Subject: Small ducted camera drone for indoor training

Hello,

We assemble boards and wiring for other firms, and we want a product of our own for flying clubs and schools: a mini ducted quadcopter with a fixed camera in its nose. Beginners will fly it in classrooms and living rooms. We plan 50,000 a year. It is a cheap product, so where two answers both work, take the cheaper.

It has to fit our existing gift box: no more than 140 mm wide, 130 mm long and 40 mm high, ready to fly. Keep it under 80 g. We rate it at 3.7 V and about 15 W in hover, with 0.18 hours (about eleven minutes) in the air on a charge. It charges from any 5 V USB supply.

It is flown from our 2.4 GHz handset and sends 720p video to a phone. Indoors, without satellites, it should hold its place by itself when the sticks are let go. Rooms will be between 5 and 40 °C.

Beginners crash. The blade tips must not catch curtains, furniture or fingers from the side, and the drone should survive a 1 m fall onto a hard floor. Propellers will be lost, so a new one must go on without tools, and its direction must be recognisable by touch. The battery must be replaceable, but only with a tool, and whatever fastens its compartment must not get lost.

Final assembly runs on our own benches with hand presses and screwdrivers. We test boards before they go in and don't want any soldering after that. Our tool room will look after the tooling, so keep it simple.

Please tell us plainly where you fall short.

Regards,
Product manager

**Design reasoning**

**What has to be lifted, and for how long**

1. **Size the thrust for 69 g.** My specification carries 62 g as a first estimate. The bought pieces with a listed weight already come to 42 g, and I estimate 27 g for the rest, so I design for 69 g. Each rotor then holds 69 / 4 = 17.3 g in hover. I want full thrust of about 1.5 times the weight, for climbing and catching a tilt. A 1 m fall brings 0.069 × 9.81 × 1 = 0.68 J, which matters more to the structure than flight does.

2. **Coreless brushed motors, driven direct.** Brushless motors would last longer, but each needs a three-phase drive, and cost decides. An 8.5 × 20 mm brushed motor needs one transistor and one diode. It is rated at 1.2 mN m, and hover needs about 1.1 mN m at 19,500 rpm. At the 2.5 A limit it gives about 1.8 mN m at 25,000 rpm and an estimated 28 g of thrust: 4 × 28 / 69 = 1.6 times the weight. The motor's own bushes carry the rotor.

3. **A 45.8 mm propeller, though the box allows more.** At 140 mm overall width the propeller could grow to about 52 mm. For equal thrust, torque rises with diameter: 1.1 × 52.3 / 45.8 = 1.26 mN m, above the motor's rating. Four blades, up to 6.9 mm in chord, give the blade area inside the smaller circle.

4. **One 0.8 Ah pouch cell.** The motors take 4 × 1.6 A × 2.2 V = 14.1 W, and video and control about 1.1 W. With the cell sagging that is about 4.3 A, so 0.8 / 4.3 = 0.186 h. The cell's plug carries 9 A steadily.

**Fitting a 20 mm cell between four rings**

5. **Rotors 75 mm apart across, 64 mm along.** The rings are 52 mm outside, which leaves 75 − 52 = 23 mm for the body and its cell. Along the craft 12 mm between rings is enough. A 75 mm square would still fit the box, but adds 11 mm of length with nothing in it.

6. **Cell low, boards above.** The cell lies in the belly at z = 7.9 to 17.9 mm, with 1 mm free under the deck for swelling. Under the roof it would cover the warm video module. The flight board sits at 25 mm and the video module at 29.7 mm, under a roof at 35.5 mm.

7. **One frame carries everything.** Rings, motor pods, arms and deck are one PP moulding. Separate rings would make a broken one cheap to replace, but add four pieces and their joints. If an arm carried full thrust alone, its weakest section, at the end of the lead channel, would see 0.28 N × 24 mm / 3.4 mm³ = 2.0 MPa. Falls therefore choose the material, and PP is tough. The tips clear the ring by about 1.3 mm.

8. **Two thin ABS shells, each screwed to the frame.** Walls are 1.0 mm and the roof 1.15 mm. The seam steps down at the nose so that both shells leave their moulds, and keys across it keep the walls in line.

**Crashes, lost propellers and curious fingers**

9. **Press fits at the rotor.** The motor shaft's knurl, 1.09 mm, bites a 0.99 mm bore, so a propeller pushes on by hand. Small pips under the anticlockwise blades, and under the struts of their ducts, tell the directions apart. Silicone feet cover the motor ends.

10. **A battery door that needs a screwdriver.** Two tongues hook behind the canopy's rim, and the door swings shut and clicks. An M1.6 screw then locks it. The screw's 1.15 mm neck runs free in the 1.4 mm hole that its thread was turned through, so the undone screw hangs in the sill.

**Heat, sensing and leads**

11. **Air through the body.** The video module gives off 0.9 W. With an aluminium spreader it has about 17 cm² of surface: 0.9 / (0.0017 × 12 W/m²K) = 44 K above the air. Slots in the belly let air in, and five in the tail let it out.

12. **Holding position.** An optical-flow module looks down through the belly. A barometer and a gyro sit on the flight board, which rides on silicone grommets.

13. **Different plugs for different supplies.** The flow module's plug has four pins and the video module's five, so the wider one does not enter the wrong socket. The four motor plugs are alike, so each motor must be checked at its own corner. Motor leads run in channels under the arms. The rear-left pair hangs in a loop instead. The 31 mm control aerial crosses the chin and the 13 mm video aerial lies in the tail.

**Making 50,000 sets**

- Frame: PP, injection moulded without slides; the pods' side slits run down to their mouths, and the small bead in each strips off the core.
- Canopy: ABS, injection moulded, with slides only for the lens hole and the tail vents; a warning is to be pad-printed on its roof, but isn't in the model yet.
- Belly shell and cell door: ABS, injection moulded without slides; the belly's side openings run up to its rim.
- Propellers: PA6, injection moulded, one cavity shape for each hand.
- Feet: silicone, compression moulded.
- Flight board: four-layer FR4, 0.8 mm, assembled and tested before fitting.
- Heat spreader: 0.3 mm aluminium, blanked and pierced in one stroke.
- Foam pads: die-cut.
- Bought: motors, cell, camera, video and flow modules, connectors, switch, thermistor, grommets and sleeves, door insert, and 17 screws.

**Order on the bench**

1. Press the motors up into the pods, then push in the feet.
2. Screw the flow module under the deck.
3. Screw the tested flight board onto its posts and plug in the motors and the flow module.
4. Fit camera, pad and video module, with its spreader and the barometer's foam, into the canopy. Its 50 mm lead lets it be plugged in with the canopy lying beside the frame.
5. Lower the canopy and screw it on from below, then the belly shell.
6. Slide in the cell and join its plugs outside on the 30 mm pigtail. Lay them on the deck's shelf.
7. Hook in the door, click it shut and turn in the screw.
8. Check that each motor answers at its own corner and turns the right way, then press on the propellers.

For service the cell comes out through the door. To change a motor, take off its propeller and foot, then the door and cell, the belly and the canopy.

**Verdict on the brief**

- Size: met, 127 × 116 × 35.5 mm.
- Mass under 80 g: met, about 69 g by estimate, 7 g over my specification's figure.
- 3.7 V: met. About 15 W: 15.2 W by estimate, to be tested.
- 0.18 h: not shown; 0.8 Ah / 4.3 A = 0.186 h on paper, a 3% margin using the whole charge, without the losses in transistors and diodes. These must be added and the time tested; a shortfall calls for a larger cell or less mass.
- USB charging: met, with 0.28 A of the 0.5 A that an ordinary USB port gives, but slow; 0.8 Ah / 0.28 A = 2.9 h at least.
- 2.4 GHz handset and 720p video: hardware provided; both links to be tested.
- Holding its place: sensors provided; to be tested with the firmware.
- 5 to 40 °C: to be tested. At 40 °C the video module reaches about 84 °C, so the controller is to switch it off two minutes after the rotors stop. The limit for the module must be had from its maker; if it is lower, the spreader must grow.
- Side guarding: met; the tips turn at about 29 mm, inside rings that reach from 23 to 31 mm. Fingers can still reach in from above and below. Grids there would use up the little flying time in hand, so a warning to keep hands away until the rotors stand still is to be printed on the canopy's roof, in black to show on the orange, and repeated in the manual. That doesn't stop a finger, so the hazard remains: the thrust a grid costs must be measured, and I need your answer on whether schools can do without one.
- 1 m fall: to be tested.
- Propeller change: by hand and told by touch, as designed; the push force is to be tested.
- Battery access: met; needs a screwdriver, and the screw stays.
- Bench assembly without soldering: met.
- Simple tooling: partly met; only the canopy needs slides, two of them, but the frame and the shells part along stepped lines.
- Cost: not costed; tools, bought pieces and bench time must be added up for 50,000 a year.

These weak spots stay open. Hover uses 92% of the motor's rated torque, and brushes wear; their life has to be measured. Full thrust needs about 3.0 V at the motor, which I expect the cell to lose once it rests below 3.65 V; the charge at which the craft must land is still to be worked out. The loop at the rear-left motor can snag; that pair must move into its arm's channel like the others. 
One more is worse, and here the design misses a need: the 10 A limit and the blocked-rotor stop depend on firmware still to be written, and a motor held fast by a curtain could overheat. At its hover voltage it would take 2.2 V / 0.35 Ω = 6.3 A instead of 1.6 A. The controller measures only the cell's whole current, so what has to be worked out is the reading, at each throttle, that tells a held rotor from a hard climb. All four motors must then stop within 0.1 s. Before release the firmware must be finished, and its stop tested on each motor with the rotor held. The model lacks this firmware.

design.py (build123d, millimetres) builds the pieces and their assembly, and ends with product, the parts list, where each made piece names the folder of its shop programs. Its other words: bodies: what moves as one, the first standing still; joins: how the copies of a body hold; joints: a tree, each at 0 in the pose drawn; holds_by: the pair that keeps a setting, or hand, or load; flexible: thin and springy; stops: copies that meet at the end of a range; cables: drawn only; order: each copy with the way it comes from, and how far; show: about six seconds of the product at work; yearly: how many are made in a year; spec: the ratings, loads, sizes and flows of such a product; turn: leaves its place by turning; drives: what moves each axis; balances: it walks, flies, swims or balances. Part 1 of 2:

FILE: design.py
import functools
import math
from itertools import accumulate

from build123d import *


# Ducted camera quadcopter. The nose points to -y, the craft's left side to +x.
# Frame, shells and boards are drawn at the level where they sit.
DRAFT = 0.7
CORNERS = {"front left": (1, -1), "front right": (-1, -1), "rear right": (-1, 1), "rear left": (1, 1)}

# Rotors
ROTOR_X, ROTOR_Y = 37.5, 32
SPIN = {"front left": 1, "front right": -1, "rear right": 1, "rear left": -1}  # 1: anticlockwise from above; the rear right takes the hand of its diagonal, or the craft would spin
CLOCKWISE, ANTICLOCKWISE = ([corner for corner in CORNERS if SPIN[corner] == way] for way in (-1, 1))
PARKED = {"front left": 83, "front right": 37, "rear right": 47, "rear left": 52}

# Coreless motor 8.5 x 20
MOTOR_D, MOTOR_L, MOTOR_TOP = 8.5, 20, 24.8
SHAFT_D, SHAFT_OUT, MOTOR_NOSE_D, MOTOR_CAP_IN = 1.0, 5, 3, 0.4
KNURL_D, KNURL_L, KNURL_TEETH = 1.09, 2.5, 8
LEAD_D = 0.8
LEAD_COLOURS = {-1: ("red", "yellow"), 1: ("white", "black")}  # plus and minus of each direction's motor

# Propeller, about its hub's underside
PROP_LEVEL, PROP_R, BLADES = 25.9, 22.9, 4
HUB_D, HUB_H, HUB_FLAT = 6.3, 8.4, 2.2
HUB_BORE, HUB_VENT = SHAFT_D - 0.01, 0.6  # the shaft's knurl bites the bore, and its tip stops on the step to the vent
HUB_GROOVE = (2.7, 4.7, 3.2)  # inner and outer diameter, depth
# radius, chord, pitch angle, thickness, height of the chord's middle
BLADE = [(2.4, 5.4, 52, 1.0, 2.6), (6.6, 6.6, 39, 0.95, 2.8), (10.8, 6.9, 31, 0.85, 3.0), (15, 6.3, 26, 0.8, 3.2), (19.2, 5.1, 22, 0.75, 3.3), (23.4, 3.6, 18, 0.7, 3.3)]
CAMBER, BLADE_EDGE = 0.05, 0.6  # camber as a share of the chord; edges thicker than a knife's
PIP_D, PIP_H, PIP_R = 1.0, 0.4, 12  # pips under the anticlockwise blades and under their ducts' struts tell the hands apart

# Ducts
RING_R, RING_TOP, RING_LOW = 26, 31, 23
RING_LIP, RING_MOUTH_R = 30.4, 24.9  # level of the widest line; radius where the bell mouth ends
RING_THROAT_R, RING_THROAT, RING_FOOT_R, RING_WALL = 23.85, 24.1, 25.05, 1.0
RING_SEAM_W, RING_SEAM_H = 0.3, 0.1  # the line inside each ring, over its arm
POD_D, POD_TOP, POD_LOW, POD_LIP_D = 11.3, 25.5, 2.8, 7.2
POD_DRAFT = 1.05  # the pods taper to leave the mould
POD_BORE = MOTOR_D - 0.08  # press seat of the 8.5 mm can
GRIP_RIB_W, GRIP_RIB_LOW, GRIP_BORE = 0.4, 14.5, MOTOR_D - 0.2  # three straight crush ribs grip the can in the drafted bore
BEAD, BEAD_H = 0.2, 0.9  # in the pod's mouth: it strips off the core, and the foot's ring snaps behind it
SLIT_W, SLIT_TOP, SLIT_ANGLE = 2.2, 13.5, 206
ARM_ANGLE, ARM_W, ARM_LOW, ARM_END, ARM_DRAFT = 37, 2.7, 16.5, 33, 2
GROOVE_W, GROOVE_H, GROOVE_END = 1.0, 2.2, 24  # lead channel under each arm
ROOT_IN, ROOT_OUT, ROOT_TOP = 23.6, 27.3, 25  # the block that carries a ring on its arm
ROOT_W, ROOT_END = 3.8, 31  # from the ring to the deck the arm is wider
STRUT_W, STRUT_H, STRUT_END_H, STRUT_PITCH = 2.0, 3.2, 2.2, 120
STRUT_BLEND = [(0, 3.8), (0.7, 2.8), (1.5, 2.2), (2.6, STRUT_W)]  # into pod and ring: distance from the strut's end, width

# Deck
DECK_TOP, DECK_T, DECK_X, DECK_Y = 20, 1.1, 11.3, 18
RAIL_T = 0.9
LUG_D, LUG_LOW, LUG_SEAT = 4.8, 17.7, 19.3  # the lugs that carry the canopy's bosses
DECK_WINDOWS = [(0, 0, 16, 8), (0, 10.5, 8.6, 9), (0, -10.5, 8.6, 9), (0, -19.7, 7.2, 5.4)]  # x, y, width, length
TONGUE_W, BACKSTOP_W, BACKSTOP_T, BACKSTOP_TOP = 14.6, 8, 1.2, 27.6
BACKSTOP_RAMP = (0.7, 1.6)  # leads the camera's pad in as the canopy comes down
SHELF_W, SHELF_END, SHELF_STOP_H = 13, 25.5, 2.5  # the cell's mated plugs lie on it, across the tail
AERIAL_EYE, EYE_D, EYE_HOLE = (-8.3, -20.3), 3.2, 1.2

# Thread-forming screws 1.4 and their bosses
SCREW_D, LONG_SCREW, SHORT_SCREW, HEAD_D, HEAD_H = 1.4, 6, 4, 2.7, 1.16
PILOT_D, CLEAR_D, BOSS_D, TIP_ROOM = 1.0, 1.6, 3.1, 0.6
LEAD_IN, SEAT_PLAY, SEAT_DRAFT = 0.25, 0.12, 10  # chamfer of a pilot hole; a boss's end stands in a flared seat of the other piece
WASHER_HEAD_D, WASHER_HEAD_T = 4.2, 0.3  # the board's screws cover their grommets
BOARD_SCREW, CANOPY_SCREW, BELLY_SCREW = (7.3, 8.3), (13.1, 10.3), (12.9, 15.2)

# Body skin
WALL, EDGE_R = 1.0, 1.1
ROOF_WALL = 1.15  # it leads the melt from the tail to the nose
SEAM, SEAM_GAP = 25.2, 0.1
NOSE_SEAM, SEAM_STEP = 16, (-15.5, -16.1)  # the shells part low on the nose, so that each leaves its mould
SCALLOP_R = RING_R + 0.4
WAIST_X, WAIST_Y, WAIST_R, WAIST_LEAN = 14.5, 6.2, 3.5, 5
SHOULDER_X, SHOULDER_R = 20.2, 1.6
NOSE_Y, TAIL_Y, NOSE_ROUND, TAIL_ROUND, HULL_X = -32, 31.3, 4, 2.5, 22
CREASE_X, CROWN, FACET_STEEP, FACET_FLAT, FACET_W = 9, 0.35, 35, 17, 3.5
FLOOR, BILGE_X, BILGE = 6.6, 11, 39
# centre lines (y, z), nose to tail
ROOF = [(-32.2, 13), (-32.1, 17), (-31.9, 21.5), (-31.5, 25.5), (-30.5, 29), (-28, 32), (-23.5, 33.9), (-15, 35), (-4, 35.5),
        (7, 35.5), (16, 35.1), (23, 34.4), (27.7, 33.4), (30.1, 31.6), (31, 28.7), (31.3, 25), (31.5, 19.5), (31.7, 13)]
KEEL = [(-32.9, 28), (-32.7, 23), (-32.5, 19), (-32.1, 15.8), (-30.7, 12.8), (-27.5, 10.2), (-23, 8.1), (-18, 6.9), (-12, FLOOR),
        (0, FLOOR), (12, FLOOR), (21, FLOOR), (26.5, FLOOR), (29.4, 7.1), (30.6, 9.4), (31, 14), (31.2, 20.5), (31.4, 28)]
LENS_Z, BEZEL_D, LENS_RIM_D, LENS_FACE = 22.5, 8, 9.6, -32.4
LENS_BLEND = (1.5, 2)  # the rim flares into the nose: outward and back
LOBE_AT, LOBE_L, LOBE_W, LOBE_LOW, LOBE_R, LOBE_ANGLE = (12.3, 16.2), 8.6, 5.8, 4.3, 2.1, 58
LOBE_SEAT, LOBE_TOP, LOBE_BORE, LOBE_BOSS_D, LOBE_BOSS_TOP = 9.4, 10.6, 3.1, 5.2, 11.4  # screw seat inside each lobe
USB_SLOT, SWITCH_SLOT = (8.2, 3.1), (5, 3.6)  # width, depth under the seam
NOTCH_PLAY, NOTCH_LOW = 0.2, 13
# Each shell has four keys that reach across the seam, inside the other's wall; their angles about the front and the rear rotors
CANOPY_KEYS, BELLY_KEYS = (14, 22), (22, 27)
KEY_W, KEY_DEPTH, KEY_H, KEY_PLAY = 1.3, 1.3, 1.3, 0.12
# Vents: air comes in under the cell, beside it and at the chin, passes both boards and leaves high in the tail
VENTS, VENT_PITCH, VENT_W, VENT_L, VENT_Y = 5, 3.2, 1.3, 26, 4
SIDE_VENTS = [(11.9, 0, 19), (8.6, -22.2, 4.4), (6.2, -22.2, 4.4)]  # x, y, length
TAIL_VENT_W, TAIL_VENT_H, TAIL_VENT_Z, TAIL_VENT_Y = 1.8, 3.4, 28.8, 27

# Cell 102040 with its protection board, and its bay
CELL_W, CELL_T, CELL_L, CELL_BOARD, CELL_FRONT = 20, 10, 42, 4, -16.5
CELL_R, CELL_PLAY = 3, 0.4
CELL_SWELL = 1  # free between the pouch and the deck, for it to swell
BAY_X = CELL_W / 2 + CELL_PLAY
PULL_TAB_X, PULL_TAB_W, PULL_TAB_T, PULL_TAB_FOLD, PULL_TAB_TOP = -4.5, 6, 0.1, 27.3, 24.8
RUNNER_X, RIB_T, STOP_TOP = 4.8, 1.0, NOSE_SEAM
GUSSET_X, GUSSET_L, GUSSET_TOP = 3.9, 6, 14.6

# Cell door: its tongues hook behind the canopy's rim, it swings shut between the flanks, and its toes spring the two shells apart and click into the sill
DOOR_Y, DOOR_PLAY, DOOR_REVEAL, DOOR_SWING = 26.8, 0.2, 0.6, 17
DOOR_RIB_X, DOOR_RIB_TOP = 6.5, 13.6
HOOK_FACE, HOOK_DEPTH, HOOK_TOP, HOOK_SHOULDER = 29.35, 1.3, 26.7, 0.7
DOOR_LIP_X, DOOR_LIP_FRONT = 10.2, 25.7
TOE_FACE, TOE_L, TOE_H, TOE_BACK, DOOR_RELIEF = 28.1, 1.4, 0.4, 0.3, 25
# Its screw M1.6 draws a brass insert onto a shoulder. It is turned in through a narrow hole in the sill; undone, it drops clear of the door and hangs there by its thread
DOOR_SCREW_Y, DOOR_SEAT, DOOR_BOSS_D, SILL_BOSS_D = 27.9, 4.5, 4.4, 3.8
CAPTIVE_D, CAPTIVE_PITCH, CAPTIVE_L, CAPTIVE_THREAD, CAPTIVE_NECK, CAPTIVE_HEAD = 1.6, 0.35, 6, 2.5, 1.15, (3.2, 0.9)
KEEPER_D, KEEPER_T, INSERT_D, INSERT_L, INSERT_LOW = 1.4, 0.8, 2.6, 3, 8.5
PAD_SIZE, PAD_R, PAD_T, PAD_FITTED = 7, 1, 2, 1.4  # foam pads behind the camera and ahead of the cell

# Flight board and what stands on it
BOARD_Z, BOARD_T, BOARD_X, BOARD_Y, BOARD_R = 25, 0.8, 11, 19.5, 1
EAR_X, EAR_Y = 13.1, 5.6
GROMMET_D, GROMMET_NECK, GROMMET_FLANGE = 4.2, 2.8, 0.8
SLEEVE_D, SLEEVE_BORE, SLEEVE_L = 2, 1.5, 2  # between the sleeve's flange and the screw's washer head, the grommet's flanges are squeezed by a quarter
SLEEVE_FLANGE_T = 0.3
BARO_AT, BARO_H, BARO_FOAM, BARO_FOAM_T = (7, -3.8), 1, 3.6, 4  # the foam is drawn free; its gap squeezes it by a quarter
THERMISTOR_AT, THERMISTOR_PITCH, THERMISTOR_LEG = (-6, 0), 1.8, (0.15, 0.5)
FILM_W, FILM_T, FILM_TIP_R, FILM_BEND_R, FILM_RUN = 3.6, 0.5, 1.5, 3.5, 8
FILM_SLOPE, FILM_PRESS = 8, 0.2  # the thermistor's film reaches through the deck and springs lightly on the cell; it is drawn free
EZMATE_2 = (4.2, 2, 2.5, 1.4)  # Molex Pico-EZmate 78171, 1.2 mm pitch, 3 A: width, behind and ahead of its place on the board, height
EZMATE_PITCH, EZMATE_FLOOR, EZMATE_MATED = 1.2, 0.25, 1.6
# width, behind and ahead of its place, height, depth of the mouth, length of the plug's grip
BT_2 = (5.9, 1.35, 6.25, 3.6, 4.8, 4.5)  # BT2.0 cell connector, 9 A steady
BT_PITCH, CELL_LEAD_D = 2, 1.7  # cell leads and pigtail: fine-stranded silicone wire, AWG 22
JST_SH_4 = (6, 1.7, 2.6, 2.9, 2.8, 1.6)  # JST SM04B-SRSS, 1.0 mm pitch
JST_SH_5 = (7, *JST_SH_4[1:])  # JST SM05B-SRSS: the video module's plug is too wide for the flow module's socket
SOCKET_WALL, PLUG_TIGHT = 0.45, 0.03
MOTOR_SOCKET, FLOW_SOCKET_Y, VIDEO_SOCKET_AT = (7.8, 14.8), -11.6, (0.5, 12.2)
PIGTAIL_Y, PIGTAIL_PITCH, CELL_SOCKET_AT = 17.6, 3, (-4.9, 22.45)
AERIAL_AT = (-3.4, -18.2)
USB_MOUTH, USB_SHELL, USB_INSIDE = 14.2, (7.5, 5, 2.5), (6.9, 1.85)  # USB Micro-B receptacle
SWITCH_FACE, SWITCH_BODY, SWITCH_LEVER, SWITCH_TRAVEL = -12.9, (8.6, 4.4, 4.4), (2, 4, 1.5), 2  # C&K OS102011MA1Q; its lever stands 2.4 out of the flank

# Camera, video and optical-flow modules
CAMERA_BOX, CAMERA_SEAT, CAMERA_BACK, GLASS_D = 8.6, -29.5, -25.2, 5.4
CHEEK_END, CHEEK_LOW, CHEEK_T = -26.5, 18, 1.2
MODULE_T = 0.8
VIDEO_W, VIDEO_L, VIDEO_Z, VIDEO_SCREW = 17, 25, 29.7, (6, 10)
VIDEO_CAN = (13, 14, 1.6)
SPREADER_W, SPREADER_FRONT, SPREADER_BACK, SPREADER_T, SPREADER_HOLE = 18, -20, 13, 0.3, 3.5
FLOW_W, FLOW_L, FLOW_Y, FLOW_Z, FLOW_SCREW = 14, 8, -23.4, 15, (5.3, -22.4)
FLOW_LENS_D, FLOW_LENS_LOW, FLOW_WINDOW_D = 4.6, 10, 5.2

# Foot
FOOT_TIP_D, FOOT_NECK_D, FOOT_NECK, FOOT_BRIM = 4.2, 5.6, 1.3, 1.9
FOOT_PLUG_D, FOOT_RING_D, FOOT_CUP_D, FOOT_CUP_LOW = 9.3, 9.9, 6.8, 2.1

DECK_LOW = DECK_TOP - DECK_T
BOARD_TOP = BOARD_Z + BOARD_T
SLEEVE_TOP = BOARD_Z + (BOARD_T + SLEEVE_L) / 2
POST_TOP = SLEEVE_TOP - SLEEVE_L - SLEEVE_FLANGE_T
MOTOR_LOW = MOTOR_TOP - MOTOR_L
CELL_TOP = DECK_LOW - CELL_SWELL
CELL_LOW = CELL_TOP - CELL_T
CELL_BACK = CELL_FRONT + CELL_L
BACKSTOP_Y = CAMERA_BACK + PAD_FITTED
STOP_Y = CELL_FRONT - PAD_FITTED
GUARD_TOP = CELL_LOW + 0.9 * CELL_T
DOOR_TOP = SEAM - DOOR_REVEAL
DOOR_BOSS_TOP = INSERT_LOW + INSERT_L + WALL  # the boss stands over its insert, between it and the cell
LENS_HOLE_D = BEZEL_D + 0.2
VIDEO_SCREWS = [(side * VIDEO_SCREW[0], side * VIDEO_SCREW[1]) for side in (1, -1)]
FLOW_SCREWS = [(side * FLOW_SCREW[0], FLOW_SCREW[1]) for side in (1, -1)]
UP, DOWN = (Align.CENTER, Align.CENTER, Align.MIN), (Align.CENTER, Align.CENTER, Align.MAX)


def tan(angle):
    return math.tan(math.radians(angle))


def four(x, y):
    return [(sx * x, sy * y) for sx, sy in CORNERS.values()]


def duct_place(corner, angle=ARM_ANGLE):
    """On a rotor's axis, with x toward the body: along its arm, or at another angle."""
    sx, sy = CORNERS[corner]
    return Location((sx * ROTOR_X, sy * ROTOR_Y, 0), math.degrees(math.atan2(-sy * tan(angle), -sx)))


def pegs(places, root, tip, d, draft=DRAFT):
    """Bosses or cored holes from level root to level tip, d across at the tip."""
    with BuildPart() as peg:
        with BuildSketch(Plane.XY.offset(root)):
            with Locations(*places):
                Circle(d / 2 + abs(tip - root) * tan(draft))
        extrude(amount=tip - root, taper=draft)
    return peg.part


def pilots(places, mouth, floor):
    """Pilot holes for the thread-forming screws, each with its lead-in."""
    return pegs(places, mouth, floor, PILOT_D) + pegs(places, mouth, mouth + math.copysign(LEAD_IN, floor - mouth), PILOT_D, 45)


def seats(places, mouth, floor):
    """Each takes the end of a boss and centres it."""
    return pegs(places, mouth, floor, BOSS_D + SEAT_PLAY, SEAT_DRAFT)


def rib(x, y, width, length, root, tip, draft=DRAFT, angle=0):
    """A rib or notch from level root to level tip, width by length at the tip."""
    with BuildPart() as block:
        for z in (root, tip):
            with BuildSketch(Plane.XY.offset(z)):
                with Locations((x, y)):
                    grow = 2 * abs(tip - z) * tan(draft)
                    Rectangle(width + grow, length + grow, rotation=angle)
        loft(ruled=True)
    return block.part


# ---------------------------------------------------------------- frame

def arm_wedge(start, end, low, top, width=ARM_W):
    """The arm's drafted width along x, from start to end."""
    with BuildPart() as wedge:
        with BuildSketch(Plane.YZ.offset(start)):
            half = [width / 2 + (z - DECK_TOP) * tan(ARM_DRAFT) for z in (low, top)]
            Polygon((-half[0], low), (half[0], low), (half[1], top), (-half[1], top), align=None)
        extrude(amount=end - start)
    return wedge.part


def strut_top(r):
    return DECK_TOP + (r - POD_D / 2) * (RING_THROAT + 0.1 - DECK_TOP) / (RING_THROAT_R - POD_D / 2)


def strut_depth(r):
    return STRUT_H + (STRUT_END_H - STRUT_H) * (r - POD_D / 2) / (RING_THROAT_R - POD_D / 2)


def strut():
    start, end = POD_D / 2 - 0.6, RING_FOOT_R - 0.6
    with BuildPart() as bar:
        for r, width in [(start + run, width) for run, width in STRUT_BLEND] + [(end - run, width) for run, width in STRUT_BLEND[::-1]]:
            with BuildSketch(Plane.YZ.offset(r)):
                top, high = strut_top(r), strut_depth(r)
                under = width / 2 - high * tan(ARM_DRAFT)
                Polygon((-under, top - high), (under, top - high), (width / 2, top), (-width / 2, top), align=None)
        loft(ruled=True)
    return bar.part


def arm():
    rib_r = RING_R + 0.05
    with BuildPart() as beam:
        with BuildSketch(Plane.XZ):
            Polygon((POD_D / 2 - 0.6, ARM_LOW), (ARM_END, ARM_LOW), (ARM_END, DECK_TOP), (ROOT_OUT + 0.1, DECK_TOP), (ROOT_OUT, ROOT_TOP),
                    (rib_r + 0.08, ROOT_TOP), (rib_r, RING_LIP), (RING_R - 0.5, RING_LIP), (RING_FOOT_R - 0.4, ROOT_TOP), (RING_FOOT_R - 0.4, RING_THROAT + 0.3),
                    (ROOT_IN + 0.1, RING_THROAT + 0.3), (ROOT_IN, DECK_TOP), (POD_D / 2 - 0.6, DECK_TOP), align=None)
        extrude(amount=ARM_W, both=True)
        add(arm_wedge(0, ARM_END, ARM_LOW, RING_TOP) + arm_wedge(RING_FOOT_R - 0.5, ROOT_END, ARM_LOW, RING_TOP, ROOT_W), mode=Mode.INTERSECT)
    return beam.part


def duct():
    """Ring, pod, arm and two struts, about the rotor's axis."""
    pod_r, bore_r = POD_D / 2, POD_BORE / 2
    mouth_r = bore_r + (MOTOR_TOP - POD_LOW) * tan(POD_DRAFT)
    with BuildPart() as unit:
        with BuildSketch(Plane.XZ):
            with BuildLine():
                mouth = (RING_MOUTH_R, RING_LIP + 0.2)
                Polyline((RING_FOOT_R, RING_LOW), (RING_FOOT_R - RING_WALL, RING_LOW), (RING_THROAT_R, RING_THROAT))
                TangentArc((RING_THROAT_R, RING_THROAT), mouth, tangent=(tan(1), 1))
                ThreePointArc(mouth, (RING_R - 0.55, RING_TOP), (RING_R, RING_LIP))
                TangentArc((RING_FOOT_R, RING_LOW), (RING_R, RING_LIP), tangent=(tan(1), 1))
            make_face()
            Polygon((mouth_r + 0.05, POD_LOW), (pod_r - (DECK_TOP - POD_LOW) * tan(POD_DRAFT), POD_LOW), (pod_r, DECK_TOP), (pod_r - 0.08, POD_TOP - 0.4),
                    (pod_r - 0.48, POD_TOP), (POD_LIP_D / 2 + 0.1, POD_TOP), (POD_LIP_D / 2, MOTOR_TOP), (bore_r, MOTOR_TOP),
                    (mouth_r, POD_LOW + BEAD_H), (mouth_r - BEAD, POD_LOW + BEAD_H / 2), align=None)
        revolve(axis=Axis.Z)
        with BuildSketch(Plane.XZ):
            with BuildLine():
                low, high = (RING_THROAT_R - RING_SEAM_H, RING_THROAT), (RING_MOUTH_R - RING_SEAM_H, mouth[1])
                TangentArc(low, high, tangent=(tan(1), 1))
                Polyline(high, (RING_R - 0.55, high[1]), (RING_FOOT_R - 0.3, low[1]), low)
            make_face()
        extrude(amount=RING_SEAM_W / 2, both=True)
        with BuildPart(mode=Mode.PRIVATE) as grip:
            with BuildSketch(Plane.XZ):
                Polygon((GRIP_BORE / 2, MOTOR_TOP), (GRIP_BORE / 2, GRIP_RIB_LOW + 1), (mouth_r + 0.1, GRIP_RIB_LOW), (mouth_r + 0.1, MOTOR_TOP), align=None)
            extrude(amount=GRIP_RIB_W / 2, both=True)
        with PolarLocations(0, 3, STRUT_PITCH / 2):
            add(grip.part)
        for angle, top in ((0, ARM_LOW), (SLIT_ANGLE, SLIT_TOP)):  # one slit takes the leads, both let the pod give
            add(rib(pod_r - 0.5, 0, 2.4, SLIT_W, POD_LOW, top).rotate(Axis.Z, angle), mode=Mode.SUBTRACT)
        add(arm())
        add(rib(GROOVE_END / 2, 0, GROOVE_END, GROOVE_W, ARM_LOW - 0.5, ARM_LOW + GROOVE_H), mode=Mode.SUBTRACT)
        with PolarLocations(0, 2, STRUT_PITCH, 2 * STRUT_PITCH):
            add(strut())
    return unit.part


@functools.cache
def make_frame():
    with BuildPart() as frame:
        add(duct().moved(duct_place("front left")))
        mirror(about=Plane.YZ)
        mirror(about=Plane.XZ)
        pips = [(PIP_R * math.cos(math.radians(STRUT_PITCH)), side * PIP_R * math.sin(math.radians(STRUT_PITCH))) for side in (1, -1)]
        with Locations(*map(duct_place, ANTICLOCKWISE)):
            add(pegs(pips, strut_top(PIP_R) - 1, strut_top(PIP_R) - strut_depth(PIP_R) - PIP_H, PIP_D))
        with BuildSketch(Plane.XY.offset(DECK_LOW)):
            RectangleRounded(2 * DECK_X, 2 * DECK_Y, 1)
            with Locations((0, (BACKSTOP_Y - 0.2) / 2)):
                RectangleRounded(TONGUE_W, 0.2 - BACKSTOP_Y, 1)
            with Locations((0, SHELF_END / 2)):
                RectangleRounded(SHELF_W, SHELF_END, 1)
            with Locations(AERIAL_EYE):
                RectangleRounded(EYE_D, EYE_D + 2, 1)
                Circle(EYE_HOLE / 2, mode=Mode.SUBTRACT)
            for x, y, width, length in DECK_WINDOWS:
                with Locations((x, y)):
                    RectangleRounded(width, length, 1.5, mode=Mode.SUBTRACT)
        extrude(amount=DECK_T)
        for side in (1, -1):  # rails tie the arms together and guide the cell
            add(rib(side * (BAY_X + RAIL_T / 2 - 0.05), 0, RAIL_T - 0.1, 2 * BELLY_SCREW[1], DECK_LOW, ARM_LOW))
        add(pegs(four(*CANOPY_SCREW), DECK_TOP, LUG_LOW, LUG_D))
        add(pegs(four(*BELLY_SCREW), DECK_TOP, LOBE_TOP, BOSS_D))
        for x, y in four(BAY_X + RAIL_T, BELLY_SCREW[1] - RAIL_T / 2):  # each rail ends in a post
            add(rib(x, y, 2 * RAIL_T, 3 * RAIL_T, DECK_LOW, ARM_LOW))
        add(pegs(four(*BOARD_SCREW), DECK_TOP, POST_TOP, BOSS_D + 0.3))
        add(pegs(FLOW_SCREWS, DECK_LOW, FLOW_Z + MODULE_T, BOSS_D))
        add(rib(0, CELL_SOCKET_AT[1] - BT_2[0] / 2 - 0.1 - RAIL_T / 2, SHELF_W - 2, RAIL_T, DECK_TOP, DECK_TOP + SHELF_STOP_H))
        add(rib(0, BACKSTOP_Y + BACKSTOP_T / 2, BACKSTOP_W, BACKSTOP_T, DECK_TOP, BACKSTOP_TOP))
        with BuildSketch(Plane.YZ):
            with Locations((BACKSTOP_Y, BACKSTOP_TOP)):
                back, down = BACKSTOP_RAMP
                Polygon((back, 0), (-back, 0), (-back, -2 * down), align=None)
        extrude(amount=BACKSTOP_W, both=True, mode=Mode.SUBTRACT)
        add(pilots(four(*BELLY_SCREW), LOBE_TOP, LOBE_SEAT + LONG_SCREW + TIP_ROOM), mode=Mode.SUBTRACT)
        add(pilots(four(*BOARD_SCREW), POST_TOP, SLEEVE_TOP - LONG_SCREW - TIP_ROOM), mode=Mode.SUBTRACT)
        add(pilots(FLOW_SCREWS, FLOW_Z + MODULE_T, DECK_TOP), mode=Mode.SUBTRACT)
        add(seats(four(*CANOPY_SCREW), DECK_TOP, LUG_SEAT), mode=Mode.SUBTRACT)
        add(pegs(four(*CANOPY_SCREW), LUG_LOW, DECK_TOP, CLEAR_D, 0), mode=Mode.SUBTRACT)
    return frame.part


# ---------------------------------------------------------------- body skin

def knee(x, at, blend):
    """Nothing inside |x| = at, rising one to one outside it; blend rounds the corner."""
    return (math.hypot(abs(x) - at, blend) + abs(x) - at - math.hypot(at, blend) + at) / 2


def roof_drop(x):
    """A flat spine, a crease, and a facet that eases out toward the shoulder."""
    crown = CROWN * min(abs(x) / CREASE_X, 1) ** 2
    return crown + tan(FACET_STEEP) * knee(x, CREASE_X, 0) - (tan(FACET_STEEP) - tan(FACET_FLAT)) * knee(x, CREASE_X + FACET_W, 1.5)


def keel_rise(x):
    return tan(BILGE) * (knee(x, BILGE_X, 0.6) - knee(x, WAIST_X, 1.5) / 2)


def corner_setback(x, at_side):
    return 2 * at_side * math.tanh(0.55 * (abs(x) / (ROTOR_X - SCALLOP_R)) ** 3)


def hull(centre_line, sag, inset, creases):
    """The centre line lofted across the body, shortened at nose and tail and flattened by sag, with an edge at each crease."""
    def shift(curve, x):
        return curve(x) + inset * math.hypot(1, curve(x + 0.5) - curve(x - 0.5))

    base = centre_line[0][1]
    height = max(abs(z - base) for _, z in centre_line)
    along = [0, *accumulate(map(math.dist, centre_line, centre_line[1:]))]
    sections, ends = {}, [-HULL_X, *creases, HULL_X]
    for x in range(-HULL_X, HULL_X + 1):
        nose = 1 + shift(lambda u: corner_setback(u, NOSE_ROUND), x) / NOSE_Y
        tail = 1 - shift(lambda u: corner_setback(u, TAIL_ROUND), x) / TAIL_Y
        high = 1 - shift(sag, x) / height
        points = [Vector(x, y * (nose if y < 0 else tail), base + (z - base) * high) for y, z in centre_line]
        sections[x] = Wire([Edge.make_spline(points, parameters=along), Edge.make_line(points[-1], points[0])])
    return Part() + [Solid.make_loft([sections[x] for x in range(start, end + 1)]) for start, end in zip(ends, ends[1:])]


def plan(z, inset, waist_lean):
    """The flanks at level z: a scallop round each ring, a shoulder beside it, and the waist."""
    scallop, waist = (inset + (z - SEAM) * tan(lean) for lean in (math.copysign(DRAFT, waist_lean), waist_lean))
    run = SHOULDER_X - WAIST_X
    rise = ROTOR_Y - math.sqrt(SCALLOP_R ** 2 - (ROTOR_X - SHOULDER_X) ** 2) - WAIST_Y
    x, y = WAIST_X - waist, WAIST_Y + waist * math.tan(math.atan2(run, rise) / 2)
    hollow = [(x, -y), (x + 3 * run, -y - 3 * rise), (x + 3 * run, y + 3 * rise), (x, y)]
    with BuildSketch(Plane.XY.offset(z)) as outline:
        Rectangle(2 * SHOULDER_X + 14, 2 * ROTOR_Y + 8)
        for turn in (0, 180):
            Polygon(*hollow, align=None, rotation=turn, mode=Mode.SUBTRACT)
        with Locations(*four(ROTOR_X, ROTOR_Y)):
            Circle(SCALLOP_R + scallop, mode=Mode.SUBTRACT)
        fillet([v for v in outline.vertices() if y + 1 < abs(v.Y) < ROTOR_Y], SHOULDER_R - inset)
        fillet([v for v in outline.vertices() if abs(abs(v.Y) - y) < 0.01], WAIST_R + inset)
    return outline.sketch


def skin(centre_line, sag, levels, waist_lean, inset, creases=()):
    with BuildPart() as body:
        loft([plan(z, inset, waist_lean) for z in levels], ruled=True)
        add(hull(centre_line, sag, inset, creases), mode=Mode.INTERSECT)
        if not inset:
            lofted = [face for face in body.faces().filter_by(GeomType.BSPLINE) if face.bounding_box().size.Y > TAIL_Y]
            fillet([edge for face in lofted for edge in face.edges() if edge.bounding_box().size.Z > 1 and abs(edge.center().X) > CREASE_X + 1], EDGE_R)
    return body.part


@functools.cache
def canopy_skin(inset=0.0):
    return skin(ROOF, lambda x: roof_drop(x) + inset * (ROOF_WALL / WALL - 1), (NOSE_SEAM - 2, 37), WAIST_LEAN, inset, (-CREASE_X, CREASE_X))


@functools.cache
def belly_skin(inset=0.0):
    return skin(KEEL, keel_rise, (FLOOR - 2, SEAM + 1.8), -1.5, inset)


def under_seam(lift, reach=60):
    """All below the seam, which steps down behind the front arms and passes under the lens."""
    with BuildPart() as below:
        with BuildSketch(Plane.YZ):
            Polygon((-reach, -reach), (reach, -reach), (reach, SEAM + lift), (SEAM_STEP[0], SEAM + lift),
                    (SEAM_STEP[1], NOSE_SEAM + lift), (-reach, NOSE_SEAM + lift), align=None)
        extrude(amount=reach, both=True)
    return below.part


def along_y(y, z=LENS_Z):
    """A sketch plane across the nose, facing forward."""
    return Plane((0, y, z), x_dir=(1, 0, 0), z_dir=(0, -1, 0))


def canopy_notches():
    width = ROOT_W + 2 * ((ROOT_TOP - DECK_TOP) * tan(ARM_DRAFT) + NOTCH_PLAY)
    notch = rib(SCALLOP_R + WALL / 2, 0, 3, width, NOSE_SEAM - 1, SEAM + SEAM_GAP / 2)
    return [notch.moved(duct_place(corner)) for corner in ("front left", "front right")]


def seam_keys(angles, root):
    """The ribs that run from level root along a shell's wall to its rim, and the keys on their ends."""
    ribs, keys, way = [], [], math.copysign(1, SEAM - root)
    for corner, (_, sy) in CORNERS.items():
        place, rim = duct_place(corner, angles[sy > 0]), (SEAM if sy > 0 else NOSE_SEAM) - way * SEAM_GAP / 2
        middle, taper = SCALLOP_R + WALL + KEY_PLAY + KEY_DEPTH / 2, 2 * KEY_H * tan(SEAT_DRAFT / 2)
        ribs.append(rib(middle - 0.15, 0, KEY_DEPTH + 0.4, KEY_W + 0.1, root, rim).moved(place))
        keys.append(rib(middle, 0, KEY_DEPTH - taper, KEY_W - taper, rim, rim + way * KEY_H, SEAT_DRAFT / 2).moved(place))
    return ribs, keys


def tail_vents():
    with BuildPart() as slots:
        with BuildSketch(along_y(TAIL_VENT_Y, TAIL_VENT_Z)):
            with GridLocations(VENT_PITCH, 0, VENTS, 1):
                SlotOverall(TAIL_VENT_H, TAIL_VENT_W, rotation=90)
        extrude(amount=TAIL_VENT_Y - TAIL_Y - 1, taper=-DRAFT)
    return slots.part


@functools.cache
def make_canopy():
    roof = max(z for _, z in ROOF)
    with BuildPart() as fittings:
        add(pegs(four(*CANOPY_SCREW), roof, LUG_SEAT, BOSS_D))
        for part in seam_keys(CANOPY_KEYS, roof):
            add(part)
        for sx, sy in CORNERS.values():
            add(rib(sx * (CANOPY_SCREW[0] + 1.6), sy * (CANOPY_SCREW[1] - 1.6), 3, RIB_T, roof, SEAM + 0.6, angle=-45 * sx * sy))
        add(pegs(VIDEO_SCREWS, roof, VIDEO_Z + MODULE_T, BOSS_D))
        add(rib(0, CAMERA_SEAT - 2.06, CAMERA_BOX + 1, 4, roof, LENS_Z - LENS_HOLE_D / 2 - CHEEK_T, 0.55))
        for side in (1, -1):  # cheeks keep the camera upright
            add(rib(side * (CAMERA_BOX / 2 + 0.2 + CHEEK_T / 2), CHEEK_END - 3, CHEEK_T, 6, roof, CHEEK_LOW))
        add(canopy_skin(WALL / 2), mode=Mode.INTERSECT)
    with BuildPart() as canopy:
        add(canopy_skin())
        with BuildSketch(Plane.XY.offset(LENS_Z)) as rim:
            with BuildLine():
                lip, root = (LENS_RIM_D / 2, LENS_FACE), (LENS_RIM_D / 2 + LENS_BLEND[0], LENS_FACE + LENS_BLEND[1])
                Polyline(root, (0, root[1]), (0, LENS_FACE), lip)
                TangentArc(lip, root, tangent=(tan(8), 1))
            make_face()
            fillet(rim.vertices().sort_by_distance(lip)[0], 0.35)
        revolve(axis=Axis((0, 0, LENS_Z), (0, 1, 0)))
        add(canopy_skin(WALL), mode=Mode.SUBTRACT)
        add(under_seam(SEAM_GAP / 2), mode=Mode.SUBTRACT)
        add(canopy_notches(), mode=Mode.SUBTRACT)
        add(fittings.part)
        with BuildSketch(along_y(CAMERA_SEAT + 0.1)):
            Circle(LENS_HOLE_D / 2)
        extrude(amount=4, mode=Mode.SUBTRACT)
        add(tail_vents(), mode=Mode.SUBTRACT)
        add(pilots(four(*CANOPY_SCREW), LUG_SEAT, LUG_LOW + LONG_SCREW + TIP_ROOM), mode=Mode.SUBTRACT)
        add(pilots(VIDEO_SCREWS, VIDEO_Z + MODULE_T, VIDEO_Z + SHORT_SCREW + TIP_ROOM), mode=Mode.SUBTRACT)
    return canopy.part


def door_opening(play=0.0):
    """The tail above the floor, from flank to flank."""
    return rib(0, DOOR_Y + play + 4, 2 * WAIST_X, 8, SEAM + 1, CELL_LOW)


def belly_notches():
    """What opens the belly's rim: arms with their leads, charging socket, switch and cell door."""
    low_w = ROOT_W + 2 * ((NOTCH_LOW - DECK_TOP) * tan(ARM_DRAFT) + NOTCH_PLAY)
    notch = rib(SCALLOP_R + WALL / 2 - 0.4, 0, 2.2, low_w, SEAM + 1, NOTCH_LOW, ARM_DRAFT)
    slots = [rib(side * WAIST_X, 0, 3, width, SEAM + 1, SEAM - depth) for side, (width, depth) in ((1, USB_SLOT), (-1, SWITCH_SLOT))]
    sill = rib(0, DOOR_Y - 1, 2 * DOOR_LIP_X + 0.25, 3, CELL_LOW + 1.5, CELL_LOW)
    return [*(notch.moved(duct_place(corner)) for corner in CORNERS), *slots, door_opening() + sill]


def belly_holes():
    """What opens the belly's floor: screw seats, the downward window, the slots for the door's toes and the vents."""
    with BuildPart() as holes:
        add(pegs(four(*BELLY_SCREW), LOBE_LOW - 1, LOBE_SEAT, LOBE_BORE))
        add(pegs(four(*BELLY_SCREW), LOBE_SEAT, LOBE_TOP, CLEAR_D, 0))
        add(pegs([(0, DOOR_SCREW_Y)], DOOR_SEAT, DOOR_SEAT + KEEPER_T, KEEPER_D, 0))
        for side in (1, -1):
            add(rib(side * DOOR_RIB_X, TOE_FACE - TOE_L / 2, RIB_T + 2 * DOOR_PLAY, TOE_L + 2 * KEY_PLAY, FLOOR - 1, CELL_LOW))
        add(pegs([(0, FLOW_Y)], FLOOR - 1, FLOW_LENS_LOW + 2, FLOW_WINDOW_D, 5))
        with BuildSketch(Plane.XY.offset(FLOOR - 1)):
            with Locations((0, VENT_Y)), GridLocations(VENT_PITCH, 0, VENTS, 1):
                SlotOverall(VENT_L, VENT_W, rotation=90)
        extrude(amount=CELL_LOW - FLOOR + 1)
        with BuildSketch(Plane.XY.offset(FLOOR - 1)):
            for x, y, length in SIDE_VENTS:
                with Locations((x, y), (-x, y)):
                    SlotOverall(length, VENT_W, rotation=90)
        extrude(amount=LOBE_BOSS_TOP - FLOOR + 1, taper=DRAFT)
    return holes.part


def lobe():
    with BuildPart() as skid:
        with BuildSketch(Plane.XY.offset(LOBE_TOP + 0.6)):
            SlotOverall(LOBE_L, LOBE_W)
        extrude(amount=LOBE_LOW - LOBE_TOP - 0.6, taper=1)
        fillet(skid.edges().group_by(Axis.Z)[0], LOBE_R)
    return skid.part


@functools.cache
def belly_room():
    """The hollow of the belly, round its bosses and ribs."""
    with BuildPart() as fittings:
        add(pegs(four(*BELLY_SCREW), FLOOR, LOBE_BOSS_TOP, LOBE_BOSS_D))
        add(rib(0, 0, 2 * BAY_X, 2 * DOOR_Y, SEAM, FLOOR), mode=Mode.SUBTRACT)  # the bosses stay clear of the cell, corners and all
        add(pegs([(0, DOOR_SCREW_Y)], FLOOR, CELL_LOW, DOOR_BOSS_D))
        add(rib(0, STOP_Y - RIB_T / 2, 2 * SHOULDER_X, RIB_T, FLOOR, STOP_TOP))  # the bulkhead that stops the cell runs from flank to flank
        for side in (1, -1):  # two gussets back it, and the cell slides on two runners
            with BuildSketch(Plane.YZ.offset(side * GUSSET_X - RIB_T)):
                Polygon((STOP_Y - RIB_T / 2, FLOOR), (STOP_Y - RIB_T / 2, GUSSET_TOP), (STOP_Y - 2 * RIB_T, GUSSET_TOP), (STOP_Y - GUSSET_L - 2 * RIB_T, FLOOR), align=None)
            add(extrude(amount=2 * RIB_T, mode=Mode.PRIVATE) & rib(side * GUSSET_X, FLOW_Y, RIB_T, 2 * FLOW_L, FLOOR, STOP_TOP))
            add(rib(side * RUNNER_X, (STOP_Y + CELL_BACK) / 2, RIB_T, CELL_BACK - STOP_Y + 0.4, FLOOR, CELL_LOW))
        add(seam_keys(BELLY_KEYS, FLOOR)[0])
    with BuildPart() as room:
        add(belly_skin(WALL))
        add(fittings.part, mode=Mode.SUBTRACT)
        add(seats(four(*BELLY_SCREW), LOBE_BOSS_TOP + 0.2, LOBE_TOP))
        add(pegs([(0, DOOR_SCREW_Y)], CELL_LOW + 1, DOOR_SEAT + KEEPER_T, CAPTIVE_D + 0.2))
    return room.part


@functools.cache
def belly_outside():
    with BuildPart() as outside:
        add(belly_skin())
        with Locations(*[Location((sx * LOBE_AT[0], sy * LOBE_AT[1]), -sx * sy * LOBE_ANGLE) for sx, sy in CORNERS.values()]):
            add(lobe())
        add(pegs([(0, DOOR_SCREW_Y)], CELL_LOW - 0.2, DOOR_SEAT, SILL_BOSS_D))
        add(belly_holes(), mode=Mode.SUBTRACT)
    return outside.part


@functools.cache
def make_belly():
    with BuildPart() as belly:
        add(belly_outside())
        add(belly_room(), mode=Mode.SUBTRACT)
        add(under_seam(-SEAM_GAP / 2), mode=Mode.INTERSECT)
        add(belly_notches(), mode=Mode.SUBTRACT)
        add(seam_keys(BELLY_KEYS, FLOOR)[1])
    return belly.part


def door_relief():
    """Ahead of the toes the door's underside rises, to swing over the sill."""
    with BuildPart() as wedge:
        with BuildSketch(Plane.YZ):
            with Locations((TOE_FACE - TOE_L - 0.1, CELL_LOW)):
                Polygon((0, 0), (-4, 4 * tan(DOOR_RELIEF)), (-4, -1), (0, -1), align=None)
        extrude(amount=WAIST_X, both=True)
    return wedge.part


@functools.cache
def make_cell_door():
    """The tail of the belly's skin."""
    reach = TAIL_Y - DOOR_LIP_FRONT
    with BuildPart() as fittings:
        add(rib(0, DOOR_Y, 2 * DOOR_LIP_X, reach, SEAM, CELL_LOW))  # a lip inside each flank
        add(door_opening(DOOR_PLAY))
        add(rib(0, DOOR_Y, 2 * (DOOR_LIP_X - RIB_T), 3 * reach, SEAM + 1, CELL_LOW), mode=Mode.SUBTRACT)
        add(rib(0, TAIL_Y, 2 * SHOULDER_X, 2 * reach, CELL_LOW, DOOR_RIB_TOP), mode=Mode.INTERSECT)
        add(pegs([(0, DOOR_SCREW_Y)], CELL_LOW, DOOR_BOSS_TOP, DOOR_BOSS_D))
        add(rib(0, DOOR_SCREW_Y + 3, DOOR_BOSS_D - 1, 4, CELL_LOW, DOOR_BOSS_TOP))
        for side in (1, -1):  # two ribs push the cell against its pad, and run on up to the tongues
            add(rib(side * DOOR_RIB_X, CELL_BACK + 3.08, RIB_T, 6, CELL_LOW, DOOR_RIB_TOP))
            add(rib(side * DOOR_RIB_X, HOOK_FACE - HOOK_DEPTH + 2, RIB_T + 0.1, 4.1, CELL_LOW, DOOR_TOP))
        add(belly_skin(WALL / 2), mode=Mode.INTERSECT)
    with BuildPart() as door:
        add(belly_skin())
        add(door_opening(DOOR_PLAY), mode=Mode.INTERSECT)
        add(belly_skin(WALL), mode=Mode.SUBTRACT)
        add(under_seam(-DOOR_REVEAL), mode=Mode.INTERSECT)
        add(fittings.part)
        for side in (1, -1):
            add(rib(side * DOOR_RIB_X, HOOK_FACE - HOOK_DEPTH / 2, RIB_T, HOOK_DEPTH, DOOR_TOP, HOOK_TOP))
            with BuildSketch(Plane.YZ.offset(side * DOOR_RIB_X)):
                with Locations((HOOK_FACE, DOOR_TOP)):  # the tongue's shoulder lies just under the canopy's rim
                    Rectangle(2 * HOOK_SHOULDER, DOOR_REVEAL - SEAM_GAP / 2, align=(Align.CENTER, Align.MIN))
                with Locations((TOE_FACE, CELL_LOW)):
                    Polygon((-TOE_L, 0), (-TOE_BACK - 0.2, -TOE_H), (-TOE_BACK, -TOE_H), (0, 0), align=None)
            extrude(amount=RIB_T / 2 - 0.05, both=True)
        add(door_relief(), mode=Mode.SUBTRACT)
        add(pegs([(0, DOOR_SCREW_Y)], DOOR_BOSS_TOP, INSERT_LOW, INSERT_D, 0), mode=Mode.SUBTRACT)
        add(pegs([(0, DOOR_SCREW_Y)], INSERT_LOW, CELL_LOW, CAPTIVE_D + 0.2, 0), mode=Mode.SUBTRACT)
    return door.part


# ---------------------------------------------------------------- propellers and feet

def blade_plane(row, hand):
    """Across the blade, with x along the chord toward the leading edge and y upward."""
    r, _, pitch, _, z = row
    return Plane((r, 0, z), x_dir=(0, hand, tan(pitch)), z_dir=(hand, 0, 0))


def blade(hand):
    with BuildPart() as wing:
        for row in BLADE:
            half, arch, thick, edge = row[1] / 2 - BLADE_EDGE / 2, CAMBER * row[1], row[3] / 2, BLADE_EDGE / 2
            with BuildSketch(blade_plane(row, hand)):
                with BuildLine():
                    ThreePointArc((half, edge), (0, arch + thick), (-half, edge))
                    ThreePointArc((-half, edge), (-half - edge, 0), (-half, -edge))
                    ThreePointArc((-half, -edge), (0, arch - thick), (half, -edge))
                    ThreePointArc((half, -edge), (half + edge, 0), (half, edge))
                make_face()
        loft()
        Cylinder(PROP_R, 2 * HUB_H, mode=Mode.INTERSECT)
    return wing.part


def propeller(hand):
    hub_r, (inner, outer, deep) = HUB_D / 2, HUB_GROOVE
    shoulder = HUB_H - math.sqrt(hub_r ** 2 - (HUB_FLAT / 2) ** 2)
    seat = MOTOR_TOP + SHAFT_OUT - PROP_LEVEL
    with BuildPart() as prop:
        with BuildSketch(Plane.XZ):
            with BuildLine():
                Polyline((HUB_FLAT / 2, HUB_H), (0, HUB_H), (0, 0), (hub_r, 0), (hub_r, shoulder))
                TangentArc((hub_r, shoulder), (HUB_FLAT / 2, HUB_H), tangent=(0, 1))
            make_face()
        revolve(axis=Axis.Z)
        with PolarLocations(0, BLADES, 45):
            add(blade(hand))
            if hand > 0:
                r, _, _, thick, z = BLADE[1]
                add(pegs([(r, 0)], z + thick / 4, z - thick / 2 - PIP_H, PIP_D))
        with BuildSketch(Plane.XZ):  # bore with its lead-in, and the groove that cores the hub
            Polygon((0, 0), (HUB_BORE / 2 + 0.3, 0), (HUB_BORE / 2, 0.3), (HUB_BORE / 2, seat), (HUB_VENT / 2, seat), (HUB_VENT / 2, HUB_H), (0, HUB_H), align=None)
            Polygon((inner / 2 - 0.05, 0), (outer / 2 + 0.05, 0), (outer / 2, deep), (inner / 2, deep), align=None)
        revolve(axis=Axis.Z, mode=Mode.SUBTRACT)
    return prop.part


def make_propeller_a():
    """Clockwise from above."""
    return propeller(-1)


def make_propeller_b():
    """Anticlockwise from above."""
    return propeller(1)


def foot_notch():
    """The way out for the motor's leads."""
    return rib(FOOT_PLUG_D / 2, 0, 4, SLIT_W + 0.4, MOTOR_LOW, FOOT_CUP_LOW + 0.3)

def make_foot():
    brim_r = POD_D / 2 - 0.3
    with BuildPart() as foot:
        with BuildSketch(Plane.XZ) as section:
            Polygon((0, 0), (FOOT_TIP_D / 2, 0), (FOOT_NECK_D / 2, FOOT_NECK), (brim_r - 0.6, FOOT_BRIM), (brim_r, POD_LOW), (FOOT_PLUG_D / 2, POD_LOW),
                    (FOOT_PLUG_D / 2, POD_LOW + BEAD_H / 2 + 0.2), (FOOT_RING_D / 2, POD_LOW + BEAD_H + 0.2), (FOOT_PLUG_D / 2 - 0.2, MOTOR_LOW),
                    (FOOT_CUP_D / 2, MOTOR_LOW), (FOOT_CUP_D / 2 - 0.1, FOOT_CUP_LOW + 0.5),
                    (FOOT_CUP_D / 2 - 1.2, FOOT_CUP_LOW), (0, FOOT_CUP_LOW), align=None)
            fillet([v for v in section.vertices() if v.X > 0 and v.Y < FOOT_CUP_LOW], 0.7)
        revolve(axis=Axis.Z)
        add(foot_notch(), mode=Mode.SUBTRACT)
    return foot.part


# ---------------------------------------------------------------- board and pads

def make_flight_board():
    with BuildPart() as board:
        with BuildSketch() as outline:
            Rectangle(2 * BOARD_X, 2 * BOARD_Y)
            Rectangle(2 * EAR_X, 2 * EAR_Y)
            fillet(outline.vertices(), BOARD_R)
            with Locations(*four(*BOARD_SCREW)):
                Circle(GROMMET_NECK / 2, mode=Mode.SUBTRACT)
        extrude(amount=BOARD_T)
    return board.part


def make_heat_spreader():
    """Taped to the video module's can and placed by the canopy's bosses. With it the module's 0.9 W leave from 17 cm2, about 70 C in still air."""
    with BuildPart() as plate:
        with BuildSketch():
            with Locations((0, (SPREADER_FRONT + SPREADER_BACK) / 2)):
                RectangleRounded(SPREADER_W, SPREADER_BACK - SPREADER_FRONT, PAD_R)
            with Locations(*VIDEO_SCREWS):
                Circle(SPREADER_HOLE / 2, mode=Mode.SUBTRACT)
        extrude(amount=SPREADER_T)
    return plate.part


def foam(size, thickness):
    with BuildPart() as pad:
        with BuildSketch():
            RectangleRounded(size, size, PAD_R)
        extrude(amount=thickness)
    return pad.part


def make_foam_pad():
    return foam(PAD_SIZE, PAD_T)


def make_barometer_foam():
    """Open-cell foam, stuck under the video module: it bears on the barometer's lid and keeps the rotors' draught off its port."""
    return foam(BARO_FOAM, BARO_FOAM_T)


# ---------------------------------------------------------------- bought parts

def make_motor_can():
    with BuildPart() as can:
        Cylinder(MOTOR_D / 2, MOTOR_L, align=DOWN)
        fillet(can.edges().group_by(Axis.Z)[-1], 0.4)
        Cylinder(MOTOR_NOSE_D / 2, 0.5, align=UP)  # front bush
        with Locations((0, 0, -MOTOR_L)):
            Cylinder(MOTOR_D / 2 - 0.5, MOTOR_CAP_IN, align=UP, mode=Mode.SUBTRACT)  # the brush cap lies inside the rim
        with PolarLocations(MOTOR_D * 0.3, 3, 90):
            Hole(0.35, 0.6)
        with Locations((0, 0, 0.5)):
            Hole(SHAFT_D / 2 + 0.03, MOTOR_L - 1.5)
    return can.part


def make_motor_shaft():
    with BuildPart() as shaft:
        with Locations((0, 0, SHAFT_OUT)):
            Cylinder(SHAFT_D / 2, SHAFT_OUT + MOTOR_L - 3, align=DOWN)
        chamfer(shaft.edges().group_by(Axis.Z)[-1], 0.1)
        with BuildSketch(Plane.XY.offset(SHAFT_OUT - 0.8)):
            with PolarLocations(KNURL_D / 2 - 0.15, KNURL_TEETH):
                RegularPolygon(0.15, 4)
        extrude(amount=-KNURL_L)
    return shaft.part


def cross_recess(top):
    with BuildPart() as recess:
        with BuildSketch(Plane.XY.offset(top)):
            Rectangle(1.5, 0.35)
            Rectangle(0.35, 1.5)
        extrude(amount=-0.6)
    return recess.part


def screw(length):
    with BuildPart() as bolt:
        with BuildSketch(Plane.XZ):
            Polygon((0, -length), (0.15, -length), (SCREW_D / 2, 0.8 * SCREW_D - length), (SCREW_D / 2, 0), (HEAD_D / 2, 0),
                    (HEAD_D / 2, 0.67), (0.95, HEAD_H), (0, HEAD_H), align=None)
        revolve(axis=Axis.Z)
        add(cross_recess(HEAD_H), mode=Mode.SUBTRACT)
    return bolt.part


def make_board_screw():
    with BuildPart() as bolt:
        add(screw(LONG_SCREW))
        Cylinder(WASHER_HEAD_D / 2, WASHER_HEAD_T, align=UP)
    return bolt.part


def make_door_screw():
    head_d, head_h = CAPTIVE_HEAD
    with BuildPart() as bolt:
        Cylinder(head_d / 2, head_h, align=UP)
        fillet(bolt.edges().sort_by(Axis.Z)[-1], head_h / 2)
        Cylinder(CAPTIVE_NECK / 2, CAPTIVE_L, align=DOWN)
        with Locations((0, 0, -CAPTIVE_L)):
            Cylinder(CAPTIVE_D / 2, CAPTIVE_THREAD, align=UP)
        chamfer(bolt.edges().sort_by(Axis.Z)[0], CAPTIVE_PITCH / 2)
        add(cross_recess(head_h), mode=Mode.SUBTRACT)
    return bolt.part


def make_insert():
    with BuildPart() as insert:
        Cylinder(INSERT_D / 2, INSERT_L, align=DOWN)
        Hole(CAPTIVE_D / 2)
    return insert.part


def make_grommet():
    with BuildPart() as grommet:
        Cylinder(GROMMET_NECK / 2, BOARD_T, align=UP)
        with Locations((0, 0, -GROMMET_FLANGE), (0, 0, BOARD_T)):
            Cylinder(GROMMET_D / 2, GROMMET_FLANGE, align=UP)
        Hole(SLEEVE_D / 2)
    return grommet.part


def make_grommet_sleeve():
    with BuildPart() as sleeve:
        Cylinder(GROMMET_D / 2, SLEEVE_FLANGE_T, align=UP)
        Cylinder(SLEEVE_D / 2, SLEEVE_FLANGE_T + SLEEVE_L, align=UP)
        Hole(SLEEVE_BORE / 2)
    return sleeve.part


def make_thermistor():
    """On z = 0: two legs and a bent film, with the chip in its rounded tip."""
    slope = math.radians(FILM_SLOPE)
    legs = BOARD_Z - CELL_TOP + FILM_PRESS - (FILM_BEND_R + FILM_T / 2) * math.cos(slope) - FILM_RUN * math.sin(slope)
    with BuildPart() as sensor:
        with BuildSketch(Plane.XZ):
            with BuildLine():
                bend = JernArc((0, legs), (0, 1), FILM_BEND_R, 90 - FILM_SLOPE)
                PolarLine(bend @ 1, FILM_RUN, 180 - FILM_SLOPE)
            trace(line_width=FILM_T)
        extrude(amount=FILM_W / 2, both=True)
        fillet(sensor.faces().sort_by(Axis.X)[0].edges().sort_by(SortBy.LENGTH)[:2], FILM_TIP_R)
        with GridLocations(0, THERMISTOR_PITCH, 1, 2):
            Box(*THERMISTOR_LEG, legs, align=UP)
    return sensor.part


def make_motor_plug(tight=PLUG_TIGHT):
    """It is pressed down into its socket; its leads leave through the narrow end, toward +y."""
    width, behind, ahead, _ = EZMATE_2
    with BuildPart() as housing:
        with BuildSketch(Plane.XY.offset(EZMATE_FLOOR)):
            with Locations((0, (ahead - behind) / 2)):
                Rectangle(width - 2 * SOCKET_WALL + tight, ahead + behind - 2 * SOCKET_WALL + tight)
            Rectangle(2 * EZMATE_PITCH, ahead, align=(Align.CENTER, Align.MIN))
        extrude(amount=EZMATE_MATED - EZMATE_FLOOR)
    return housing.part


def make_motor_socket():
    width, behind, ahead, height = EZMATE_2
    with BuildPart() as housing:
        with Locations((0, (ahead - behind) / 2)):
            Box(width, ahead + behind, height, align=UP)
        add(make_motor_plug(0), mode=Mode.SUBTRACT)
    return housing.part


def plug_nose(sizes, tight=0.0):
    """The keyed part of a plug, which is also its socket's mouth."""
    width, _, ahead, height, depth, _ = sizes
    with BuildPart() as nose:
        with BuildSketch(Plane.XZ.offset(-ahead)):
            with Locations((0, height / 2 - 0.1)):
                Rectangle(width - 2 * SOCKET_WALL + tight, height - 2 * SOCKET_WALL - 0.2 + tight)
            with Locations((0, height - SOCKET_WALL - 0.2)):
                Rectangle(width / 4, 0.5)
        extrude(amount=depth)
    return nose.part


def socket(sizes):
    """On z = 0, its mouth toward +y."""
    width, behind, ahead, height, _, _ = sizes
    with BuildPart() as housing:
        with Locations((0, (ahead - behind) / 2)):
            Box(width, ahead + behind, height, align=UP)
        add(plug_nose(sizes), mode=Mode.SUBTRACT)
    return housing.part


def plug(sizes):
    width, _, ahead, height, _, grip = sizes
    with BuildPart() as housing:
        add(plug_nose(sizes, PLUG_TIGHT))
        with Locations((0, ahead + grip / 2, height / 2)):
            Box(width, grip, height - 0.4)
    return housing.part


def make_usb_socket():
    """On z = 0, its mouth at y = 0 toward +y."""
    (width, depth, height), (in_w, in_h) = USB_SHELL, USB_INSIDE
    with BuildPart() as usb:
        for w, h, deep, mode in ((width, height, depth, Mode.ADD), (in_w, in_h, 3.6, Mode.SUBTRACT)):
            with BuildSketch(Plane.XZ) as mouth:
                with Locations((0, height / 2)):
                    Rectangle(w, h)
                chamfer(mouth.vertices().group_by(Axis.Y)[0], 0.75)
            extrude(amount=deep, mode=mode)
        with Locations((0, -depth / 2, height * 0.6)):
            Box(5, depth - 0.8, 0.6)  # tongue
    return usb.part


def make_switch_body():
    """On z = 0, its front at y = 0."""
    (width, depth, height), (lever_w, _, lever_h) = SWITCH_BODY, SWITCH_LEVER
    with BuildPart() as body:
        with Locations((0, -depth / 2, height / 2)):
            Box(width, depth, height)
            Box(2 * lever_w + SWITCH_TRAVEL, depth - 1, lever_h + 0.06, mode=Mode.SUBTRACT)
        with Locations((0, 0, height / 2)):
            Box(lever_w + SWITCH_TRAVEL + 0.2, depth, lever_h + 0.06, mode=Mode.SUBTRACT)
    return body.part


def make_switch_lever():
    (_, depth, height), (width, length, high) = SWITCH_BODY, SWITCH_LEVER
    with BuildPart() as lever:
        with Locations((0, -depth / 2, height / 2)):
            Box(2 * width, depth - 1.06, high)
            Box(width, length + depth / 2, high, align=(Align.CENTER, Align.MIN, Align.CENTER))
    return lever.part


def make_camera():
    with BuildPart() as camera:
        with BuildSketch(along_y(CAMERA_BACK, 0)):
            RectangleRounded(CAMERA_BOX, CAMERA_BOX, 0.6)
        extrude(amount=CAMERA_BACK - CAMERA_SEAT)
        with BuildSketch(along_y(CAMERA_SEAT, 0)):
            Circle(BEZEL_D / 2)
        extrude(amount=CAMERA_SEAT - LENS_FACE + 0.1)
        chamfer(camera.faces().sort_by(Axis.Y)[0].edges(), 0.3)
        with BuildSketch(along_y(LENS_FACE - 0.1, 0)):
            Circle(GLASS_D / 2 + 0.5)
        extrude(amount=-0.5, taper=45, mode=Mode.SUBTRACT)
        with BuildSketch(along_y(LENS_FACE, 0)):
            Circle(GLASS_D / 2)
        extrude(amount=-1.2, mode=Mode.SUBTRACT)
    return camera.part


def make_camera_lens():
    with BuildPart() as lens:
        with BuildSketch():
            with BuildLine():
                Polyline((0, LENS_FACE + 0.1), (0, LENS_FACE + 1.2), (GLASS_D / 2, LENS_FACE + 1.2), (GLASS_D / 2, LENS_FACE + 0.6), (GLASS_D / 4, LENS_FACE + 0.6))
                TangentArc((0, LENS_FACE + 0.1), (GLASS_D / 4, LENS_FACE + 0.6), tangent=(1, 0))
            make_face()
        revolve(axis=Axis.Y)
    return lens.part


def make_video_module():
    with BuildPart() as module:
        with BuildSketch():
            RectangleRounded(VIDEO_W, VIDEO_L, 1)
            with Locations(*VIDEO_SCREWS):
                Circle(CLEAR_D / 2, mode=Mode.SUBTRACT)
        extrude(amount=MODULE_T)
        with Locations((0, 0, MODULE_T)):
            Box(*VIDEO_CAN, align=UP)  # screening can over the encoder and the radio
        with Locations((0, 1.8 - VIDEO_L / 2, MODULE_T)):
            Box(7, 3, 1, align=UP)  # socket of the camera's flat cable
    return module.part


def make_flow_module():
    with BuildPart() as module:
        with BuildSketch():
            RectangleRounded(FLOW_W, FLOW_L, 1)
            with Locations(*[(x, y - FLOW_Y) for x, y in FLOW_SCREWS]):
                Circle(CLEAR_D / 2, mode=Mode.SUBTRACT)
        extrude(amount=MODULE_T)
        Box(6, 6, 1.8, align=DOWN)
        Cylinder(FLOW_LENS_D / 2, FLOW_Z - FLOW_LENS_LOW, align=DOWN)
        with Locations((0, 0, FLOW_LENS_LOW - FLOW_Z)):
            Cone(1.5, 0.7, 0.5, align=UP, mode=Mode.SUBTRACT)
    return module.part
